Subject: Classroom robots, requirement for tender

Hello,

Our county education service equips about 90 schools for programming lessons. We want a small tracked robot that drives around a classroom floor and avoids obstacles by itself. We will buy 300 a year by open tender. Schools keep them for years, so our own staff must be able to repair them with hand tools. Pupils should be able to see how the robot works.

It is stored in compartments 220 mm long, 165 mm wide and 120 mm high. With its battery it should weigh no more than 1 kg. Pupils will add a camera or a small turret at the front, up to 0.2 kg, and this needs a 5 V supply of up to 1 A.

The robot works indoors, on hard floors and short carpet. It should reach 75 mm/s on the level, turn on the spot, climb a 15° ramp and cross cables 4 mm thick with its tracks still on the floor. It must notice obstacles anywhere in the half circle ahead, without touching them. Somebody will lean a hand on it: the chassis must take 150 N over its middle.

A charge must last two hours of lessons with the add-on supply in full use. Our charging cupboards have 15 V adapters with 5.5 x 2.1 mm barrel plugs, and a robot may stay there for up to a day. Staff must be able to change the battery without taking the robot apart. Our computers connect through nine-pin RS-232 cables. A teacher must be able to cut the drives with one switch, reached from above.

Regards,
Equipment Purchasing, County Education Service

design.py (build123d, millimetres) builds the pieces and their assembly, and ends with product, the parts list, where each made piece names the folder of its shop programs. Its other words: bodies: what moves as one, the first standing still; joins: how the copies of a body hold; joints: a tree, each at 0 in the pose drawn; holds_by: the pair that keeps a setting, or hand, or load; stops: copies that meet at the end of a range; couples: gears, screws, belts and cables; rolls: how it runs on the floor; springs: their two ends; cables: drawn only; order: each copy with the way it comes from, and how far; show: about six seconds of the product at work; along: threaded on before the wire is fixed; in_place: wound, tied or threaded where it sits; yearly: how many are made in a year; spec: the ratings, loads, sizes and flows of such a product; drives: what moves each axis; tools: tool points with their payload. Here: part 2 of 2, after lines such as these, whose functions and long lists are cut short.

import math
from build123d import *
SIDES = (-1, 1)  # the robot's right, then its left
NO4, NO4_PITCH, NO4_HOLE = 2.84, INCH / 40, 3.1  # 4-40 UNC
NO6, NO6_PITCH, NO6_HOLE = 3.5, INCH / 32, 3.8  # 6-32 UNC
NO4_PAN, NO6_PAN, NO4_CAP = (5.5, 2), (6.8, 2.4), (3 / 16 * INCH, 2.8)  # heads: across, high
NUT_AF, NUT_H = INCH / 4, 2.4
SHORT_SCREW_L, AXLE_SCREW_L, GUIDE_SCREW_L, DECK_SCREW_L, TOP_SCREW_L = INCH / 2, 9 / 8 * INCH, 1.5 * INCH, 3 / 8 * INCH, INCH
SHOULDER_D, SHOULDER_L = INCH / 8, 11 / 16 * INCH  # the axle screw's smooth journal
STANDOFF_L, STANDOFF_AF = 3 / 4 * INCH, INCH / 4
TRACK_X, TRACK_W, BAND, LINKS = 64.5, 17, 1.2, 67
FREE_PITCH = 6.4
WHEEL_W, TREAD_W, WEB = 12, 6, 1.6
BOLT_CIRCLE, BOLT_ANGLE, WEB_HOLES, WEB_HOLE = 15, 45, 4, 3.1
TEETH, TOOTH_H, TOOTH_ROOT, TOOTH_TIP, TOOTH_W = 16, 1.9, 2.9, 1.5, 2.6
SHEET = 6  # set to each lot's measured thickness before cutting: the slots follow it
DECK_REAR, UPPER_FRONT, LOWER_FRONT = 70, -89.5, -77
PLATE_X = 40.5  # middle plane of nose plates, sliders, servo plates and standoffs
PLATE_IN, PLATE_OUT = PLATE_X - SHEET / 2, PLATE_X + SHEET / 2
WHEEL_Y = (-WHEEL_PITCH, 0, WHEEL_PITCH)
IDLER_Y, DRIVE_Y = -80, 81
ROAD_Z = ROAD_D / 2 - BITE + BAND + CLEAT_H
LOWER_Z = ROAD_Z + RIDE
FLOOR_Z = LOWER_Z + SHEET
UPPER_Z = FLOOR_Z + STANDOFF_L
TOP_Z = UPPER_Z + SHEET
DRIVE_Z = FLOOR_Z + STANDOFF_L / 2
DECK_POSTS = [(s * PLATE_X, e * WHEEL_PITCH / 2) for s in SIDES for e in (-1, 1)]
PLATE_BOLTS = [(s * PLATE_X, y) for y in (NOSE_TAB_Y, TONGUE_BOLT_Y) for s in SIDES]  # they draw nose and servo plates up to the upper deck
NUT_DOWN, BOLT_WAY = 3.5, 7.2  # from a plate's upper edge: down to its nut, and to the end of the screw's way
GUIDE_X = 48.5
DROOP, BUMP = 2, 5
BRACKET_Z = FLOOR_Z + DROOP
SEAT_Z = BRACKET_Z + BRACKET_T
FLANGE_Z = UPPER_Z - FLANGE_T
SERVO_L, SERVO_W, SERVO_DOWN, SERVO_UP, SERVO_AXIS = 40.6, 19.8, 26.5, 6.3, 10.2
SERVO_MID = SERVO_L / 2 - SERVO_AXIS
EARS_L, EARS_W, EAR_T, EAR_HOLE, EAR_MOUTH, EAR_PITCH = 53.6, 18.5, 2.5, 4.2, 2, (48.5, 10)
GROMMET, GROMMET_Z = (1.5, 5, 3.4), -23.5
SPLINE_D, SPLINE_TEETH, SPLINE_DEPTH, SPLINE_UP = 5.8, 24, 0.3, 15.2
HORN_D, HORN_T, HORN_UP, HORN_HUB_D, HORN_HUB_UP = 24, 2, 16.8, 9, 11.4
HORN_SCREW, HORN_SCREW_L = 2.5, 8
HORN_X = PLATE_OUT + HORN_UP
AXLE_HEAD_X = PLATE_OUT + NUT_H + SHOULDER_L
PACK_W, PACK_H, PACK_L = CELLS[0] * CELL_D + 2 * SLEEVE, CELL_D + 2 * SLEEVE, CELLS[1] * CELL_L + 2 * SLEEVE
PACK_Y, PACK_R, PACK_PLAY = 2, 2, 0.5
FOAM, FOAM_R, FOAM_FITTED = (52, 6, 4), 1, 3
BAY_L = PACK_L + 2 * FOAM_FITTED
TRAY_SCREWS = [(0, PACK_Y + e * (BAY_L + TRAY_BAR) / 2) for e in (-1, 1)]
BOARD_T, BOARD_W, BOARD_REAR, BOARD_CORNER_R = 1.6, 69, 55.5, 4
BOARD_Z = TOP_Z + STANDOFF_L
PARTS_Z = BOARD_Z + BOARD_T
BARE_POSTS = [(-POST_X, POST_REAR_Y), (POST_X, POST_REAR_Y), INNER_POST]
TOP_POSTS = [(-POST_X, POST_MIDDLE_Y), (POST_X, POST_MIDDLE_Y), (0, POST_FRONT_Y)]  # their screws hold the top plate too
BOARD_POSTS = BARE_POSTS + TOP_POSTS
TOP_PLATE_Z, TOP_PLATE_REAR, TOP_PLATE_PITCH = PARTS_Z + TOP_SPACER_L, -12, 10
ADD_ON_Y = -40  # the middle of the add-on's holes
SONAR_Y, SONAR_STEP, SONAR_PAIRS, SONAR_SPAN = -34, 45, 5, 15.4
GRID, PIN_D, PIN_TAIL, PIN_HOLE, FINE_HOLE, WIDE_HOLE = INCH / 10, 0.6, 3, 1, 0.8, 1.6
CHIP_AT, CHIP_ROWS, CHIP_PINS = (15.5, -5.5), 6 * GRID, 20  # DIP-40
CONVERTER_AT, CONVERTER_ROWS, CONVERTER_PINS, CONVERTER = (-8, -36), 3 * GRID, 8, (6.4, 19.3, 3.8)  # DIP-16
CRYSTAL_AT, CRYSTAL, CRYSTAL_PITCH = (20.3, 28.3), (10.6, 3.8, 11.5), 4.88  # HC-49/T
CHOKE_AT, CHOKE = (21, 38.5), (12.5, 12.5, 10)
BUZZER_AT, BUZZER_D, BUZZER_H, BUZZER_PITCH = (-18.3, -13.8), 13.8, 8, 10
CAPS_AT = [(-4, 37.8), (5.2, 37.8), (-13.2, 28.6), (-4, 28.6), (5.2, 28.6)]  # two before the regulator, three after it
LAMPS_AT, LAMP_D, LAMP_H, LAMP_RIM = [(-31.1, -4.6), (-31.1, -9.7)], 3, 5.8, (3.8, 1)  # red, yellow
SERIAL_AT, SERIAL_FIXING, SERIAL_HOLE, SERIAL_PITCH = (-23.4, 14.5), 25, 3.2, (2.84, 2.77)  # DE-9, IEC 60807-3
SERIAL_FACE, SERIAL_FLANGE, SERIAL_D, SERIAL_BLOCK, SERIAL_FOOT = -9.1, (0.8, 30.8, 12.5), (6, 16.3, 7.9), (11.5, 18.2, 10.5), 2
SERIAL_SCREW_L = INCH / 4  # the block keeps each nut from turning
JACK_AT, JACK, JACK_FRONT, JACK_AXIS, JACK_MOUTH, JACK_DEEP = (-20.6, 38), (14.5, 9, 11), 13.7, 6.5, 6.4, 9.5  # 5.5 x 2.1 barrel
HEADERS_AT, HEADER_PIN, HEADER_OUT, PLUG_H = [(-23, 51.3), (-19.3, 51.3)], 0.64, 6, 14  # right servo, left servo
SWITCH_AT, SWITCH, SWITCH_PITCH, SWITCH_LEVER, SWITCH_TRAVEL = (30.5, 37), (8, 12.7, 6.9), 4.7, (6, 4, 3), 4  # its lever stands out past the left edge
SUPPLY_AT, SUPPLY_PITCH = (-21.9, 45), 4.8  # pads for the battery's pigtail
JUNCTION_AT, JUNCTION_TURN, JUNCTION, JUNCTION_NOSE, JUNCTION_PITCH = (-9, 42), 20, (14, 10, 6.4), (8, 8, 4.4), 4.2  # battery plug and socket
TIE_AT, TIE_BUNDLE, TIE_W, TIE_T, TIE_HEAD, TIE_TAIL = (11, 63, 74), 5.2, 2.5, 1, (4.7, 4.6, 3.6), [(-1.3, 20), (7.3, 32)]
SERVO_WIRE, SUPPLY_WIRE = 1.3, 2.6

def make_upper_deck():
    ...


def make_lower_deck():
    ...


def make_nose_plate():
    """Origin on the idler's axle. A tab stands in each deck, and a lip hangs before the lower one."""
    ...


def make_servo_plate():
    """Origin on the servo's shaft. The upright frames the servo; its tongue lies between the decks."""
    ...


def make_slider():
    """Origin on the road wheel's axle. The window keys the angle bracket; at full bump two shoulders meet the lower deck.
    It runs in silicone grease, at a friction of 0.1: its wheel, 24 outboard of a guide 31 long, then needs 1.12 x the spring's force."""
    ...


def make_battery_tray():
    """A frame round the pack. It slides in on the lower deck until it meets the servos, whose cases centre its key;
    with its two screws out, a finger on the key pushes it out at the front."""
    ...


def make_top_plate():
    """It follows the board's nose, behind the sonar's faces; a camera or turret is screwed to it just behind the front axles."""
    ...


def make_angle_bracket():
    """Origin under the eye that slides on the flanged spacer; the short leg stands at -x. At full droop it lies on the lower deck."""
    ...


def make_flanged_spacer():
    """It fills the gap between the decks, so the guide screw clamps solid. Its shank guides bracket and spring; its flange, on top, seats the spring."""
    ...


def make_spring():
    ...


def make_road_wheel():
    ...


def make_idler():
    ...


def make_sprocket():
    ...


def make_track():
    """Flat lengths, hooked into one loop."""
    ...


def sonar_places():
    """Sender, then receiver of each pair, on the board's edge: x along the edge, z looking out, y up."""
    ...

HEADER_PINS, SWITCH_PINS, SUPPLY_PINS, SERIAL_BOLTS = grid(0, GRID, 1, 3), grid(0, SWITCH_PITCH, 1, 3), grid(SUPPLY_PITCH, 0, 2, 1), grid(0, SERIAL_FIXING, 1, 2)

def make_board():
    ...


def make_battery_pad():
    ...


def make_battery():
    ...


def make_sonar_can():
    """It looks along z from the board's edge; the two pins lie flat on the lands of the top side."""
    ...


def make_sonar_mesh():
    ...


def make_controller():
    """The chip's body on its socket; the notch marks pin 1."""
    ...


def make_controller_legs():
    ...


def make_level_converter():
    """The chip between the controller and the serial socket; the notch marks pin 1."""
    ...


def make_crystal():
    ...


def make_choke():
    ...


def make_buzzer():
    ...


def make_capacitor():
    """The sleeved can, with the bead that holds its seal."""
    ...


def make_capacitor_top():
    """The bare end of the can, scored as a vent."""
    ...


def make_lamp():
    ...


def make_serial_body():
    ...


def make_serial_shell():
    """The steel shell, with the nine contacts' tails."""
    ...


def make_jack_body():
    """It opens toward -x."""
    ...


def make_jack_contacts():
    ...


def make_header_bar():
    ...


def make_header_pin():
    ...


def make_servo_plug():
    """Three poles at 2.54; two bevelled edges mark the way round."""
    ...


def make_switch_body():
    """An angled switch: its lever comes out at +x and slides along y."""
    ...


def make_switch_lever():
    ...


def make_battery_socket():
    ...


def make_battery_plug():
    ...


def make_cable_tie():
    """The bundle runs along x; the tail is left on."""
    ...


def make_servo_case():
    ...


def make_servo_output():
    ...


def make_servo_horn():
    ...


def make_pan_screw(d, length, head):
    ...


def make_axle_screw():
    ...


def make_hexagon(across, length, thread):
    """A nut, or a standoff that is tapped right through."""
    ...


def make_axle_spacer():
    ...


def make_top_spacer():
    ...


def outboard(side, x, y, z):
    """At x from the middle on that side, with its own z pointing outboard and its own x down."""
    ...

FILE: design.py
def upright(side, y, z):
    """An acrylic plate in the plane of the sliders."""
    return Location(Plane.YZ.offset(side * PLATE_X - SHEET / 2)) * Pos(y, z)


def on_drive(side, x):
    """On the servo's shaft, turned to the sprocket's bolts."""
    return outboard(side, x, DRIVE_Y, DRIVE_Z) * Rot(0, 0, side * BOLT_ANGLE)


def on_board(at):
    return Pos(*at, PARTS_Z)


FLIP = Rot(180, 0, 0)
UNDER_BOARD = Pos(*SWITCH_AT, BOARD_Z) * FLIP
JUNCTION_PLACE = Pos(*JUNCTION_AT, TOP_Z + JUNCTION[2] / 2) * Rot(0, 0, JUNCTION_TURN)
STATIONS = [(s, y) for s in SIDES for y in WHEEL_Y]
AXLES = [(s, y, ROAD_Z) for s, y in STATIONS] + [(s, IDLER_Y, DRIVE_Z) for s in SIDES]
EAR_BOLTS = [(s, DRIVE_Y - e * EAR_PITCH[1] / 2, DRIVE_Z + SERVO_MID + e * EAR_PITCH[0] / 2) for s in SIDES for e in (1, -1)]
HORN_BOLTS = [(s, Pos(e * BOLT_CIRCLE / 2, 0, 0)) for s in SIDES for e in (1, -1)]

if __name__ == "__main__":
    nose_plate, servo_plate, slider = make_nose_plate(), make_servo_plate(), make_slider()
    bracket, flanged_spacer, spring = make_angle_bracket(), make_flanged_spacer(), make_spring()
    road_wheel, idler, sprocket, track = make_road_wheel(), make_idler(), make_sprocket(), make_track()
    servo_case, servo_output, horn = make_servo_case(), make_servo_output(), make_servo_horn()
    can, mesh, pad = make_sonar_can(), make_sonar_mesh(), make_battery_pad()
    nut, standoff = make_hexagon(NUT_AF, NUT_H, NO4), make_hexagon(STANDOFF_AF, STANDOFF_L, NO6)
    short_screw, guide_screw = make_pan_screw(NO4, SHORT_SCREW_L, NO4_PAN), make_pan_screw(NO4, GUIDE_SCREW_L, NO4_PAN)
    deck_screw, horn_screw = make_pan_screw(NO6, DECK_SCREW_L, NO6_PAN), make_pan_screw(HORN_SCREW, HORN_SCREW_L, (5, 2))
    axle_screw, axle_spacer, serial_screw = make_axle_screw(), make_axle_spacer(), make_pan_screw(NO4, SERIAL_SCREW_L, NO4_PAN)
    top_spacer, top_screw = make_top_spacer(), make_pan_screw(NO6, TOP_SCREW_L, NO6_PAN)
    header_bar, header_pin, servo_plug = make_header_bar(), make_header_pin(), make_servo_plug()
    capacitor, capacitor_top, lamp = make_capacitor(), make_capacitor_top(), make_lamp()
    senders, receivers = zip(*[[Pos(0, 0, BOARD_Z + BOARD_T / 2) * place for place in pair] for pair in sonar_places()])

    assembly = Compound(children=[
        Pos(0, 0, LOWER_Z) * make_lower_deck(),  # Lower deck-1
        Pos(0, 0, UPPER_Z) * make_upper_deck(),  # Upper deck-1
        *[upright(s, IDLER_Y, DRIVE_Z) * nose_plate for s in SIDES],  # Nose plate
        *[upright(s, DRIVE_Y, DRIVE_Z) * servo_plate for s in SIDES],  # Servo plate
        *[Pos(x, y, FLOOR_Z) * standoff for x, y in DECK_POSTS],  # Standoff
        *[Pos(x, y, TOP_Z) * standoff for x, y in BOARD_POSTS],  # Standoff
        *[Pos(x, y, LOWER_Z) * FLIP * deck_screw for x, y in DECK_POSTS],  # Deck screw
        *[Pos(x, y, TOP_Z) * deck_screw for x, y in DECK_POSTS],  # Deck screw
        *[Pos(x, y, UPPER_Z) * FLIP * deck_screw for x, y in BOARD_POSTS],  # Deck screw
        *[Pos(x, y, PARTS_Z) * deck_screw for x, y in BARE_POSTS],  # Deck screw
        *[upright(s, y, ROAD_Z) * slider for s, y in STATIONS],  # Slider
        *[Pos(s * GUIDE_X, y, BRACKET_Z) * Rot(0, 0, 90 - 90 * s) * bracket for s, y in STATIONS],  # Angle bracket
        *[Pos(s * GUIDE_X, y, UPPER_Z) * FLIP * flanged_spacer for s, y in STATIONS],  # Flanged spacer
        *[Pos(s * GUIDE_X, WHEEL_Y[0], SEAT_Z) * spring for s in SIDES],  # Front spring
        *[Pos(s * GUIDE_X, WHEEL_Y[1], SEAT_Z) * spring for s in SIDES],  # Middle spring
        *[Pos(s * GUIDE_X, WHEEL_Y[2], SEAT_Z) * spring for s in SIDES],  # Rear spring
        *[Pos(s * GUIDE_X, y, LOWER_Z) * FLIP * guide_screw for s, y in STATIONS],  # Guide screw
        *[Pos(s * GUIDE_X, y, TOP_Z) * nut for s, y in STATIONS],  # Nut
        *[outboard(s, AXLE_HEAD_X, y, z) * axle_screw for s, y, z in AXLES],  # Axle screw
        *[outboard(s, PLATE_OUT + NUT_H, y, z) * axle_spacer for s, y, z in AXLES],  # Axle spacer
        *[outboard(s, PLATE_OUT, y, z) * nut for s, y, z in AXLES],  # Nut
        *[outboard(s, PLATE_IN - NUT_H, y, z) * nut for s, y, z in AXLES],  # Nut
        *[outboard(s, TRACK_X, y, ROAD_Z) * road_wheel for s, y in STATIONS],  # Road wheel
        *[outboard(s, TRACK_X, IDLER_Y, DRIVE_Z) * idler for s in SIDES],  # Idler
        *[outboard(s, PLATE_OUT, DRIVE_Y, DRIVE_Z) * servo_case for s in SIDES],  # Servo case
        *[on_drive(s, PLATE_OUT) * servo_output for s in SIDES],  # Servo output
        *[outboard(s, PLATE_OUT + EAR_T, y, z) * short_screw for s, y, z in EAR_BOLTS],  # Short screw
        *[outboard(s, PLATE_IN - NUT_H, y, z) * nut for s, y, z in EAR_BOLTS],  # Nut
        *[on_drive(s, PLATE_OUT) * horn for s in SIDES],  # Servo horn
        *[on_drive(s, HORN_X) * horn_screw for s in SIDES],  # Horn screw
        *[on_drive(s, HORN_X - HORN_T) * at * FLIP * short_screw for s, at in HORN_BOLTS],  # Short screw
        *[on_drive(s, HORN_X) * at * nut for s, at in HORN_BOLTS],  # Nut
        *[on_drive(s, TRACK_X) * sprocket for s in SIDES],  # Sprocket
        *[on_drive(s, HORN_X + NUT_H + WEB) * at * nut for s, at in HORN_BOLTS],  # Nut
        *[Location(Plane.YZ.offset(s * TRACK_X)) * track for s in SIDES],  # Track
        Pos(0, PACK_Y, FLOOR_Z) * make_battery(),  # Battery-1
        Pos(0, 0, FLOOR_Z) * make_battery_tray(),  # Battery tray-1
        *[Pos(0, PACK_Y + e * BAY_L / 2, FLOOR_Z + SHEET / 2) * Rot(90 * e, 0, 0) * pad for e in (-1, 1)],  # Battery pad
        *[Pos(s * (PACK_W - PACK_H) / 2, PACK_Y, UPPER_Z - FOAM[2]) * Rot(0, 0, 90) * pad for s in SIDES],  # Battery pad
        *[Pos(x, y, LOWER_Z) * FLIP * short_screw for x, y in TRAY_SCREWS],  # Short screw
        *[Pos(x, y, TOP_Z) * short_screw for x, y in PLATE_BOLTS],  # Short screw
        Pos(0, 0, BOARD_Z) * make_board(),  # Board-1
        Pos(0, 0, TOP_PLATE_Z) * make_top_plate(),  # Top plate-1
        *[Pos(x, y, PARTS_Z) * top_spacer for x, y in TOP_POSTS],  # Top spacer
        *[Pos(x, y, TOP_PLATE_Z + SHEET) * top_screw for x, y in TOP_POSTS],  # Top screw
        *[place * can for place in senders],  # Sender can
        *[place * mesh for place in senders],  # Sender mesh
        *[place * can for place in receivers],  # Receiver can
        *[place * mesh for place in receivers],  # Receiver mesh
        on_board(CHIP_AT) * make_controller(),  # Controller-1
        on_board(CHIP_AT) * make_controller_legs(),  # Controller legs-1
        on_board(CONVERTER_AT) * make_level_converter(),  # Level converter-1
        on_board(CRYSTAL_AT) * make_crystal(),  # Crystal-1
        on_board(CHOKE_AT) * make_choke(),  # Choke-1
        on_board(BUZZER_AT) * make_buzzer(),  # Buzzer-1
        *[on_board(at) * capacitor for at in CAPS_AT],  # Capacitor
        *[on_board(at) * capacitor_top for at in CAPS_AT],  # Capacitor top
        on_board(LAMPS_AT[0]) * lamp,  # Red LED-1
        on_board(LAMPS_AT[1]) * lamp,  # Yellow LED-1
        on_board(SERIAL_AT) * make_serial_body(),  # Serial socket-1
        on_board(SERIAL_AT) * make_serial_shell(),  # Serial shell-1
        *[on_board(SERIAL_AT) * Pos(*at, -BOARD_T) * FLIP * serial_screw for at in SERIAL_BOLTS],  # Serial screw
        *[on_board(SERIAL_AT) * Pos(*at, SERIAL_FOOT) * Rot(0, 0, 30) * nut for at in SERIAL_BOLTS],  # Nut
        *[Pos(x, y, UPPER_Z - NUT_DOWN - NUT_H) * Rot(0, 0, 30) * nut for x, y in PLATE_BOLTS],  # Nut
        on_board(JACK_AT) * make_jack_body(),  # Charging socket-1
        on_board(JACK_AT) * make_jack_contacts(),  # Charging contacts-1
        *[on_board(at) * header_bar for at in HEADERS_AT],  # Servo header
        *[on_board(at) * Pos(pin) * header_pin for at in HEADERS_AT for pin in HEADER_PINS],  # Header pin
        *[on_board(at) * Pos(0, 0, GRID) * servo_plug for at in HEADERS_AT],  # Servo plug
        UNDER_BOARD * make_switch_body(),  # Main switch-1
        UNDER_BOARD * make_switch_lever(),  # Switch lever-1
        JUNCTION_PLACE * make_battery_socket(),  # Battery socket-1
        JUNCTION_PLACE * make_battery_plug(),  # Battery plug-1
        Pos(*TIE_AT) * make_cable_tie(),  # Cable tie-1
    ])


# ---- The product

def made(folder, material, finish):
    return {"folder": folder, "material": material, "finish": finish}


def bought(name, material, finish, grams, **more):
    return {"bought": name, "material": material, "finish": finish, "grams": grams, **more}


def thread(d, pitch, z0, z1, male):
    return [{"male": male, "d": d, "pitch": pitch, "from": [0, 0, z0], "to": [0, 0, z1]}]


def screw(name, d, pitch, length, grams, material="stainless steel 304", finish="stainless steel"):
    return bought(name, material, finish, grams, threads=thread(d, pitch, 0, -length, True))


def copies(name, first, count=1, step=1):
    return [f"{name}-{first + k * step}" for k in range(count)]


def put(names, way=None, travel=30):
    return {"put": names, "from": list(way), "travel": travel} if way else {"put": names}


# The nuts, by the first number of each set
GUIDE_NUT, OUTER_NUT, INNER_NUT, EAR_NUT, HORN_NUT, WEB_NUT, SERIAL_NUT, PLATE_NUT = 1, 7, 15, 23, 27, 31, 35, 37
UP, DOWN = (0, 0, 1), (0, 0, -1)
HANDS = ("right", "left")
UNITS = [f"{hand} {place}" for hand in HANDS for place in ("front", "middle", "rear")]
SPRINGS = [f"{place} spring-{n}" for n in (1, 2) for place in ("Front", "Middle", "Rear")]  # in the same order
WIDTH = [1, 0, 0]
STALL = 0.33  # N m, at 5 V


def axle_steps(k, wheel, side):
    """A wheel and its spacer go on the screw, and a nut tight against its shoulder; the screw goes through the acrylic and takes a second nut."""
    inward = (-side, 0, 0)
    return [{"group": f"axle {k + 1}", "steps": [put([wheel]), put([f"Axle screw-{k + 1}"], (side, 0, 0), 40), put([f"Axle spacer-{k + 1}"], inward), put([f"Nut-{OUTER_NUT + k}"], inward)]},
            put([f"@axle {k + 1}"], (side, 0, 0)), put([f"Nut-{INNER_NUT + k}"], inward, 8)]


def suspension_steps(k, side):
    """The slider is wiped with silicone grease, which doesn't craze acrylic, and rises through both decks.
    Spring and bracket are squeezed onto the spacer and go in from the side; the guide screw takes its nut at once."""
    n = k + 1
    return [put([f"Slider-{n}"], DOWN, 50),
            {"group": f"guide {n}", "steps": [put([f"Flanged spacer-{n}"]), put([SPRINGS[k]], DOWN), put([f"Angle bracket-{n}"], DOWN)]},
            put([f"@guide {n}"], (side, 0, 0), 20), put([f"Guide screw-{n}"], DOWN, 45), put([f"Nut-{GUIDE_NUT + k}"], UP)]


def drive_steps(k, side):
    """A servo in its plate, with horn and sprocket."""
    out, inward, n = (side, 0, 0), (-side, 0, 0), k + 1
    return {"group": f"{HANDS[k]} drive", "steps": [
        put([f"Servo plate-{n}"]), put([f"Nut-{PLATE_NUT + 2 + k}"], inward),
        {"put": [f"Servo case-{n}", f"Servo output-{n}"], "from": list(out), "travel": 40},
        put(copies("Short screw", 1 + 2 * k, 2), out), put([f"Nut-{EAR_NUT + 2 * k}"], inward), {"put": [f"Nut-{EAR_NUT + 2 * k + 1}"], "path": [[-8 * side, 0, 0], [0, 0, -20]]},
        {"group": f"horn {n}", "steps": [put([f"Servo horn-{n}"]), put(copies("Short screw", 5 + 2 * k, 2), inward), put(copies("Nut", HORN_NUT + 2 * k, 2), out)]},
        put([f"@horn {n}"], out), put([f"Horn screw-{n}"], out), put([f"Sprocket-{n}"], out), put(copies("Nut", WEB_NUT + 2 * k, 2), out)]}


def wires(d, colours, way):
    """Wires side by side along way: each point has its place, its heading, and the direction in which they lie beside each other."""
    return [{"d": d, "finish": f"{colour} plastic",
             "through": [["chassis", list(Vector(at) + Vector(across).normalized() * (k - (len(colours) - 1) / 2) * pitch), list(heading)] for at, heading, across, pitch in way]}
            for k, colour in enumerate(colours)]


def servo_lead(k, side):
    """From the plug over the board's rear edge, through the tie, down between the servos and up into the grommet."""
    (x, y), (tx, ty, tz), w = HEADERS_AT[k], TIE_AT, SERVO_WIRE + 0.1
    beside, grommet = side * w / 2, (side * (PLATE_OUT + GROMMET_Z), DRIVE_Y, DRIVE_Z - SERVO_AXIS - GROMMET[0])
    return wires(SERVO_WIRE, ("yellow", "red", "black"), [
        ((x, y, PARTS_Z + GRID + PLUG_H - 1), (0, 0.3, 1), (0, 1, 0), GRID),
        ((x, y + 11, 100), (0, 1, 0), DOWN, w),
        ((x, y + 21.5, 89), DOWN, (0, -1, 0), w),
        ((-13, 66 + beside, tz + 1), (1, -0.4, -0.4), (0.3, 0, 1), w),
        ((tx, ty + beside, tz), (1, 0, 0), UP, w),
        ((tx + 8, ty + 1 + beside, tz - 6), (0, 0.2, -1), (1, 0, 0), w),
        ((tx, ty + 7 + beside, tz - 11.5), (-0.8, 0.6, -0.1), DOWN, w),
        ((side * 2, DRIVE_Y, tz - 22), DOWN, (0, 1, 0), w),
        ((side * 7, DRIVE_Y, grommet[2]), DOWN, (0, 1, 0), w),
        ((side * 13.5, DRIVE_Y, grommet[2] - 6.5), (side, 0, 0), (0, 1, 0), w),
        (grommet, UP, (0, 1, 0), w)])


def supply_leads():
    """The board's pigtail loops down to the socket; the battery's lead comes round the deck's rear edge to the plug.
    Both are long enough to draw the pair out behind the board."""
    along, across = Vector(1, 0, 0).rotate(Axis.Z, JUNCTION_TURN), Vector(0, 1, 0).rotate(Axis.Z, JUNCTION_TURN)
    socket, plug = (JUNCTION_PLACE.position + along * e * (JUNCTION[0] - 2) for e in (-1, 1))
    x, high, low, w = JUNCTION_AT[0], JUNCTION_PLACE.position.Z, FLOOR_Z + PACK_H / 2, SUPPLY_WIRE + 0.2
    return wires(SUPPLY_WIRE, ("red", "black"), [
        ((*SUPPLY_AT, BOARD_Z), (-0.5, -0.5, -0.7), (1, 0, 0), SUPPLY_PITCH),
        ((-36, 35, 69), (-0.2, -0.5, -1), (-0.3, 1, -0.3), w),
        ((-34, 29, TOP_Z + JUNCTION[2] / 2), (1, -0.1, -0.2), (-0.2, 1, -0.4), w),
        (socket, along, across, JUNCTION_PITCH)]) + wires(SUPPLY_WIRE, ("red", "black"), [
        (plug, along, across, JUNCTION_PITCH),
        ((10, 55.5, high), (0, 1, 0), (-1, 0, 0), w),
        ((0.5, 64, high), (-1, 0.1, 0), (0, -1, 0), w),
        ((x, DECK_REAR + 3, high - 2), (-0.2, 1, -0.7), (-1, -0.2, 0), w),
        ((x, DECK_REAR + 7, (high + low) / 2), DOWN, (-1, 0, 0), w),
        ((x, DECK_REAR - 4, low), (0, -1, 0), (-1, 0, 0), w),
        ((x, PACK_Y + PACK_L / 2, low), (0, -1, 0), (-1, 0, 0), w)])


def driving(turned, lifted=None):
    rise = BUMP if lifted == "middle" else BUMP / 2
    wheels = {f"{unit} suspension": rise if unit.split()[1] == lifted else 0 for unit in UNITS}
    return {"move": {f"{hand} drive": turned for hand in HANDS} | wheels, "seconds": 0.5, "steady": True}


ACRYLIC, ORANGE = "#8c0812 translucent plastic", "#ff9628 plastic"
SERVO = "hobby servo standard 45 g, 4.8 to 6 V, 0.4 N m, ball bearings, turns on and on"
SENDER, RECEIVER = "ultrasonic sender 40 kHz, 12.7 mm can", "ultrasonic receiver 40 kHz, 12.7 mm can"
CONTROLLER, SERIAL, CHARGING = "ATmega32-16P, 5 V, in a 40-pin socket", "D-sub socket, 9 poles, angled, for boards", "power jack PJ-102AH for a 5.5 mm plug, 24 V 5 A"
HEADER, MAIN_SWITCH, BATTERY_JUNCTION = "pin header 1x3, 2.54 mm pitch, straight, 3 A", "slide switch SPDT, 12.7 x 6.9, 4 mm travel, lever 6, right angle, 3 A", "wire-to-wire connector, 2 poles, keyed, 9 A"
CAPACITOR = "electrolytic capacitor 330 uF 16 V, radial, 8 x 11.5"
SOLDERED = (["Controller legs-1", "Level converter-1", "Crystal-1", "Choke-1", "Buzzer-1", "Serial shell-1", "Charging contacts-1", "Main switch-1", "Red LED-1", "Yellow LED-1"]
            + copies("Header pin", 1, 6) + copies("Capacitor", 1, len(CAPS_AT)) + copies("Sender can", 1, SONAR_PAIRS) + copies("Receiver can", 1, SONAR_PAIRS))

product = {
    "name": "Tracked robot",
    "yearly": 300,
    "pieces": {
        "Lower deck": made("lower_deck", "acrylic", ACRYLIC),
        "Upper deck": made("upper_deck", "acrylic", ACRYLIC),
        "Nose plate": made("nose_plate", "acrylic", ACRYLIC),
        "Servo plate": made("servo_plate", "acrylic", ACRYLIC),
        "Slider": made("slider", "acrylic", ACRYLIC),
        "Angle bracket": made("angle_bracket", "steel DC01", "zinc steel"),
        "Flanged spacer": made("flanged_spacer", "PA6", "black plastic"),
        "Front spring": made("front_spring", "stainless steel 304", "stainless steel"),
        "Middle spring": made("middle_spring", "stainless steel 304", "stainless steel"),
        "Rear spring": made("rear_spring", "stainless steel 304", "stainless steel"),
        "Battery tray": made("battery_tray", "acrylic", ACRYLIC) | {"threads": [{"male": False, "d": NO4, "pitch": NO4_PITCH, "from": [x, y, 0], "to": [x, y, SHEET]} for x, y in TRAY_SCREWS]},
        "Top plate": made("top_plate", "acrylic", ACRYLIC),
        "Battery pad": made("battery_pad", "foam", "black foam"),
        "Board": made("board", "FR4", "black plastic"),
        "Track": bought(f"toy track set: elastomer track {TRACK_W} wide, hooked lengths, {LINKS} links of {FREE_PITCH}, {LINKS * FREE_PITCH:.0f} round unstretched", "TPE", "#505154 plastic", 12),
        "Sprocket": bought(f"toy track set: drive wheel, {TEETH} teeth", "ABS", ORANGE, 3.3),
        "Idler": bought("toy track set: large idler, for a 1/8 in axle", "ABS", ORANGE, 3.8),
        "Road wheel": bought("toy track set: large road wheel, for a 1/8 in axle", "ABS", ORANGE, 2.6),
        "Standoff": bought("hexagon standoff 6-32 UNC x 3/4, female-female, 1/4 across flats", "aluminium", "aluminium", 1.3, threads=thread(NO6, NO6_PITCH, 0, STANDOFF_L, False)),
        # Screws are locked by a dry nylon patch; liquid thread lock crazes acrylic.
        "Deck screw": screw("pan head screw 6-32 UNC x 3/8, cross recess, locking patch", NO6, NO6_PITCH, DECK_SCREW_L, 1.1),
        "Top screw": screw("pan head screw 6-32 UNC x 1, cross recess, locking patch", NO6, NO6_PITCH, TOP_SCREW_L, 2.2),
        "Guide screw": screw("pan head screw 4-40 UNC x 1 1/2, cross recess, locking patch", NO4, NO4_PITCH, GUIDE_SCREW_L, 1.8),
        "Short screw": screw("pan head screw 4-40 UNC x 1/2, cross recess, locking patch", NO4, NO4_PITCH, SHORT_SCREW_L, 0.8),
        "Serial screw": screw("pan head screw 4-40 UNC x 1/4, cross recess, locking patch", NO4, NO4_PITCH, SERIAL_SCREW_L, 0.5),
        "Axle screw": bought("shoulder screw 4-40 UNC x 1 1/8, shoulder 1/8 x 11/16, small smooth socket head, 12.9, zinc flake, locking patch",
                             "alloy steel 12.9", "zinc steel", 1.9, threads=thread(NO4, NO4_PITCH, -SHOULDER_L, -AXLE_SCREW_L, True)),
        "Horn screw": screw("pan head screw M2.5 x 8, cross recess", HORN_SCREW, 0.45, HORN_SCREW_L, 0.4),
        "Nut": bought("hexagon nut 4-40 UNC", "stainless steel 304", "stainless steel", 0.5, threads=thread(NO4, NO4_PITCH, 0, NUT_H, False)),
        "Axle spacer": bought("round spacer 3/16 x 3/16, for a 1/8 in shank, nylon", "PA6", "white plastic", 0.06),
        "Top spacer": bought("round spacer 1/4 x 1/2, for a No. 6 screw, nylon", "PA6", "white plastic", 0.3),
        "Servo case": bought(SERVO, "PA6-GF30", "black plastic", 42),
        "Servo output": bought(SERVO, "PA6", "white plastic", 1, threads=thread(HORN_SCREW, 0.45, SPLINE_UP, SPLINE_UP - HORN_SCREW_L, False)),
        "Servo horn": bought("servo horn, round, 24 mm, 24-tooth spline", "PA6", "white plastic", 1.2),
        "Servo plug": bought("servo plug, 3 poles, 2.54 mm, 3 A", "PA6", "black plastic", 0.5),
        "Battery": bought("battery pack 8 x AA NiMH, 9.6 V, 2.2 Ah, with leads, a resettable fuse and a 55 °C thermostat", "cells in a PVC sleeve", "black plastic", 225),
        "Battery socket": bought(BATTERY_JUNCTION, "PA6", "black plastic", 1),
        "Battery plug": bought(BATTERY_JUNCTION, "PA6", "black plastic", 1),
        "Cable tie": bought("cable tie 2.5 x 60, nylon, 80 N", "PA6", "black plastic", 0.3, flexible=True),
        "Sender can": bought(SENDER, "aluminium", "aluminium", 1.4),
        "Sender mesh": bought(SENDER, "steel", "#55565a paint", 0.1),
        "Receiver can": bought(RECEIVER, "aluminium", "aluminium", 1.4),
        "Receiver mesh": bought(RECEIVER, "steel", "#55565a paint", 0.1),
        "Controller": bought(CONTROLLER, "epoxy", "#3a3b3e plastic", 8),
        "Controller legs": bought(CONTROLLER, "copper", "tin", 1),
        "Level converter": bought("RS-232 level converter MAX232, 5 V, DIP-16", "epoxy", "#3a3b3e plastic", 1.1),
        "Crystal": bought("quartz crystal 16 MHz, HC-49/T", "steel", "nickel", 1),
        "Choke": bought("shielded power choke 100 uH, 3 A", "ferrite", "#3a3b3e plastic", 6),
        "Buzzer": bought("piezo sounder 14 mm, 5 V", "PBT", "black plastic", 1),
        "Capacitor": bought(CAPACITOR, "foil and paper in a sleeved can", "#22379a plastic", 0.9),
        "Capacitor top": bought(CAPACITOR, "aluminium", "aluminium", 0.03),
        "Red LED": bought("red T-1 light-emitting diode, 2 V 20 mA", "epoxy", "#e01a14 plastic", 0.1),
        "Yellow LED": bought("yellow T-1 light-emitting diode, 2 V 20 mA", "epoxy", "#e2cc3a plastic", 0.1),
        "Serial socket": bought(SERIAL, "PBT-GF30", "black plastic", 5),
        "Serial shell": bought(SERIAL, "steel", "nickel", 2.5),
        "Charging socket": bought(CHARGING, "PBT", "black plastic", 1.2),
        "Charging contacts": bought(CHARGING, "brass", "nickel", 0.4),
        "Servo header": bought(HEADER, "PBT-GF30", "black plastic", 0.06),
        "Header pin": bought(HEADER, "brass", "gold", 0.04),
        "Main switch": bought(MAIN_SWITCH, "steel", "zinc steel", 1.5),
        "Switch lever": bought(MAIN_SWITCH, "acetal (POM)", "black plastic", 0.3),
    },
    "bodies": {
        "chassis": ["Lower deck-1"],
        **{f"{hand} sprocket": [f"{name}-{k + 1}" for name in ("Servo output", "Servo horn", "Horn screw", "Sprocket")]
           + copies("Short screw", 5 + 2 * k, 2) + copies("Nut", HORN_NUT + 2 * k, 2) + copies("Nut", WEB_NUT + 2 * k, 2) for k, hand in enumerate(HANDS)},
        **{f"{hand} idler": [f"Idler-{k + 1}"] for k, hand in enumerate(HANDS)},
        **{f"{unit} slider": [f"{name}-{k + 1}" for name in ("Slider", "Angle bracket", "Axle screw", "Axle spacer")] + [f"Nut-{OUTER_NUT + k}", f"Nut-{INNER_NUT + k}"]
           for k, unit in enumerate(UNITS)},
        **{f"{unit} wheel": [f"Road wheel-{k + 1}"] for k, unit in enumerate(UNITS)},
        "switch lever": ["Switch lever-1"],
    },
    "joins": [
        *[[name, "Board-1", "solder"] for name in SOLDERED],
        *[[f"Servo plug-{k // 3 + 1}", f"Header pin-{k + 1}", "press"] for k in range(6)],  # sprung contacts that pull off by hand
        *[[name, "Battery tray-1", "glue"] for name in copies("Battery pad", 1, 2)],  # self-adhesive
        *[[name, "Upper deck-1", "glue"] for name in copies("Battery pad", 3, 2)],
        ["Battery socket-1", "Upper deck-1", "rests"],  # it lies there, held by its two pairs of leads
    ],
    "joints": [
        *[{"name": f"{hand} drive", "type": "hinge", "on": "chassis", "moves": f"{hand} sprocket", "at": [s * TRACK_X, DRIVE_Y, DRIVE_Z], "axis": WIDTH} for s, hand in zip(SIDES, HANDS)],
        *[{"name": f"{hand} idler", "type": "hinge", "on": "chassis", "moves": f"{hand} idler", "at": [s * TRACK_X, IDLER_Y, DRIVE_Z], "axis": WIDTH} for s, hand in zip(SIDES, HANDS)],
        *[{"name": f"{unit} suspension", "type": "slide", "on": "chassis", "moves": f"{unit} slider", "at": [s * PLATE_X, y, DRIVE_Z], "axis": list(UP), "range": [-DROOP, BUMP]}
          for (s, y), unit in zip(STATIONS, UNITS)],
        *[{"name": f"{unit} wheel", "type": "hinge", "on": f"{unit} slider", "moves": f"{unit} wheel", "at": [s * TRACK_X, y, ROAD_Z], "axis": WIDTH} for (s, y), unit in zip(STATIONS, UNITS)],
        {"name": "main switch", "type": "slide", "on": "chassis", "moves": "switch lever", "at": [*SWITCH_AT, BOARD_Z - SWITCH[2] / 2], "axis": [0, 1, 0], "range": [0, SWITCH_TRAVEL],
         "holds_by": ["Switch lever-1", "Main switch-1"]},  # the switch's own detent; 0 is off
    ],
    "stops": [{"joint": f"{unit} suspension", "at": at, "between": pair} for k, unit in enumerate(UNITS)
              for at, pair in ((-DROOP, [f"Angle bracket-{k + 1}", "Lower deck-1"]), (BUMP, [f"Slider-{k + 1}", "Lower deck-1"]))],
    "springs": [{"copy": SPRINGS[k], "from": [f"{unit} slider", [s * GUIDE_X, y, SEAT_Z]], "to": ["chassis", [s * GUIDE_X, y, FLANGE_Z]]}
                for k, ((s, y), unit) in enumerate(zip(STATIONS, UNITS))],
    "couples": [{"follows": follower, "drive": f"{hand} drive", "between": [wheel, f"Sprocket-{k + 1}"], "belt": f"Track-{k + 1}"} for k, hand in enumerate(HANDS)
                for follower, wheel in [(f"{hand} idler", f"Idler-{k + 1}")] + [(f"{UNITS[n]} wheel", f"Road wheel-{n + 1}") for n in range(3 * k, 3 * k + 3)]],
    # At 5 V a servo runs free at 50 rpm; a third of stall is its steady load.
    "drives": [{"joint": f"{hand} drive", "by": [f"Servo case-{k + 1}", f"Servo output-{k + 1}"], "rated": round(STALL / 3, 2), "peak": STALL, "speed": 300, "brake": False} for k, hand in enumerate(HANDS)],
    "tools": [{"on": "Top plate-1", "at": [0, ADD_ON_Y, TOP_PLATE_Z + SHEET], "payload_kg": 0.2}],
    "rolls": {"along": [0, -1, 0], "wheels": [[f"{unit} wheel", f"Road wheel-{k + 1}"] for k, unit in enumerate(UNITS)], "driven_by": "right middle wheel"},
    # Rails
    #   9.6 V, 3 A: the battery with its own fuse, by its red and black leads and the keyed connector to J1, then fuse F1 (which D6 trips
    #   on a reversed pack) and the main switch SW1, which stops both drives.
    #   5 V: step-down regulator U1, 3 A for a moment and 1.6 A steadily, for both servos (0.25 A each, 0.9 A at stall), the logic (0.1 A)
    #   and the expansion port J7 (1 A).
    #   5 V for the sonar, 10 mA: linear regulator U8, from the switched 9.6 V, so that the servos' surges don't reach U5, U6 and U7.
    #   15 V, 0.2 A: an outside adapter at J2 charges the battery through the current source Q1, which timer U9 turns off after 16 h.
    # Loads and sensors
    #   Right servo: J3, pulses from PD4. Left servo: J4, pulses from PD5. Each has its own three-wire lead, and its driver inside.
    #   Five senders on the decoder U4; five receivers on the multiplexer U5, then amplifier U6 and comparator U7 to PD6. All are soldered to the board.
    #   There are no brakes, encoders or fans.
    "cables": [wire for k, side in enumerate(SIDES) for wire in servo_lead(k, side)] + supply_leads(),
    "order": [
        put(["Lower deck-1"]),
        put(copies("Standoff", 1, 4), UP), put(copies("Deck screw", 1, 4), DOWN),
        *[step for k, side in enumerate(SIDES) for step in (
            {"group": f"{HANDS[k]} nose", "steps": [put([f"Nose plate-{k + 1}"]), put([f"Nut-{PLATE_NUT + k}"], (-side, 0, 0)), *axle_steps(len(UNITS) + k, f"Idler-{k + 1}", side)]}, put([f"@{HANDS[k]} nose"], UP),
            drive_steps(k, side), put([f"@{HANDS[k]} drive"], UP, 50))],
        {"group": "top", "steps": [put(["Upper deck-1"]), put(copies("Standoff", 5, 6), UP), put(copies("Deck screw", 9, 6), DOWN), put(copies("Battery pad", 3, 2), DOWN)]},
        put(["@top"], UP, 40), put(copies("Deck screw", 5, 4), UP), put(copies("Short screw", 11, 4), UP),
        *[step for k, (side, _) in enumerate(STATIONS) for step in suspension_steps(k, side)],
        *[step for k, (side, _) in enumerate(STATIONS) for step in axle_steps(k, f"Road wheel-{k + 1}", side)],
        {"put": copies("Track", 1, 2), "in_place": "wound"},  # stretched on from the side, over teeth and rims
        {"group": "electronics", "steps": [
            put(["Board-1"]), put(["Choke-1"], UP), put(["Controller-1", "Controller legs-1"], UP), put(["Level converter-1"], UP), put(["Crystal-1", "Buzzer-1"], UP),
            put(["Serial socket-1", "Serial shell-1"], UP), put(copies("Nut", SERIAL_NUT, 2), UP), put(copies("Serial screw", 1, 2), DOWN),
            put(["Charging socket-1", "Charging contacts-1"], UP),
            *[put([f"Servo header-{k + 1}", *copies("Header pin", 3 * k + 1, 3)], UP) for k in range(2)], put(["Main switch-1", "Switch lever-1"], DOWN),
            *[put([f"Capacitor-{k + 1}", f"Capacitor top-{k + 1}"], UP) for k in range(len(CAPS_AT))], put(["Red LED-1", "Yellow LED-1"], UP),
            *[put([f"{kind} can-{n + 1}", f"{kind} mesh-{n + 1}"], UP) for n in range(SONAR_PAIRS) for kind in ("Sender", "Receiver")]]},
        put(["@electronics"], UP), put(copies("Deck screw", 15, 3), UP),
        put(copies("Top spacer", 1, 3), UP), put(["Top plate-1"], UP), put(copies("Top screw", 1, 3), UP, 40),
        {"group": "battery", "steps": [put(["Battery tray-1"]), put(copies("Battery pad", 1, 2), UP), put(["Battery-1"], UP)]},
        put(["@battery"], (0, -1, 0), 170), put(copies("Short screw", 9, 2), DOWN),  # the plug lies on the tray's key, and comes out between the servos
        {"put": ["Battery socket-1", "Battery plug-1"], "path": [[0, 24, 0], [0, 0, 40]]},  # mated behind the board, then tucked under it
        put(copies("Servo plug", 1, 2), UP),
        {"put": ["Cable tie-1"], "in_place": "tied"},
    ],
    "show": [
        {"move": {"main switch": SWITCH_TRAVEL}, "seconds": 0.3}, {"light": True, "seconds": 0.3},
        driving(150), driving(300, "front"), driving(450, "middle"), driving(600, "rear"), driving(750),
        {"move": {f"{hand} drive": 0 for hand in HANDS}, "seconds": 3},
    ],
    "spec": {"grams": 870, "volts": 9.6, "run_hours": 2, "size": [2 * TRACK_X + TRACK_W, 197, None],
             "loads": [{"on": "Upper deck-1", "newtons": 150, "way": list(DOWN), "at": [0, 0, TOP_Z]},  # a hand that leans on it
                       *[{"joint": f"{hand} drive", "newton_metres": STALL} for hand in HANDS]]},
}
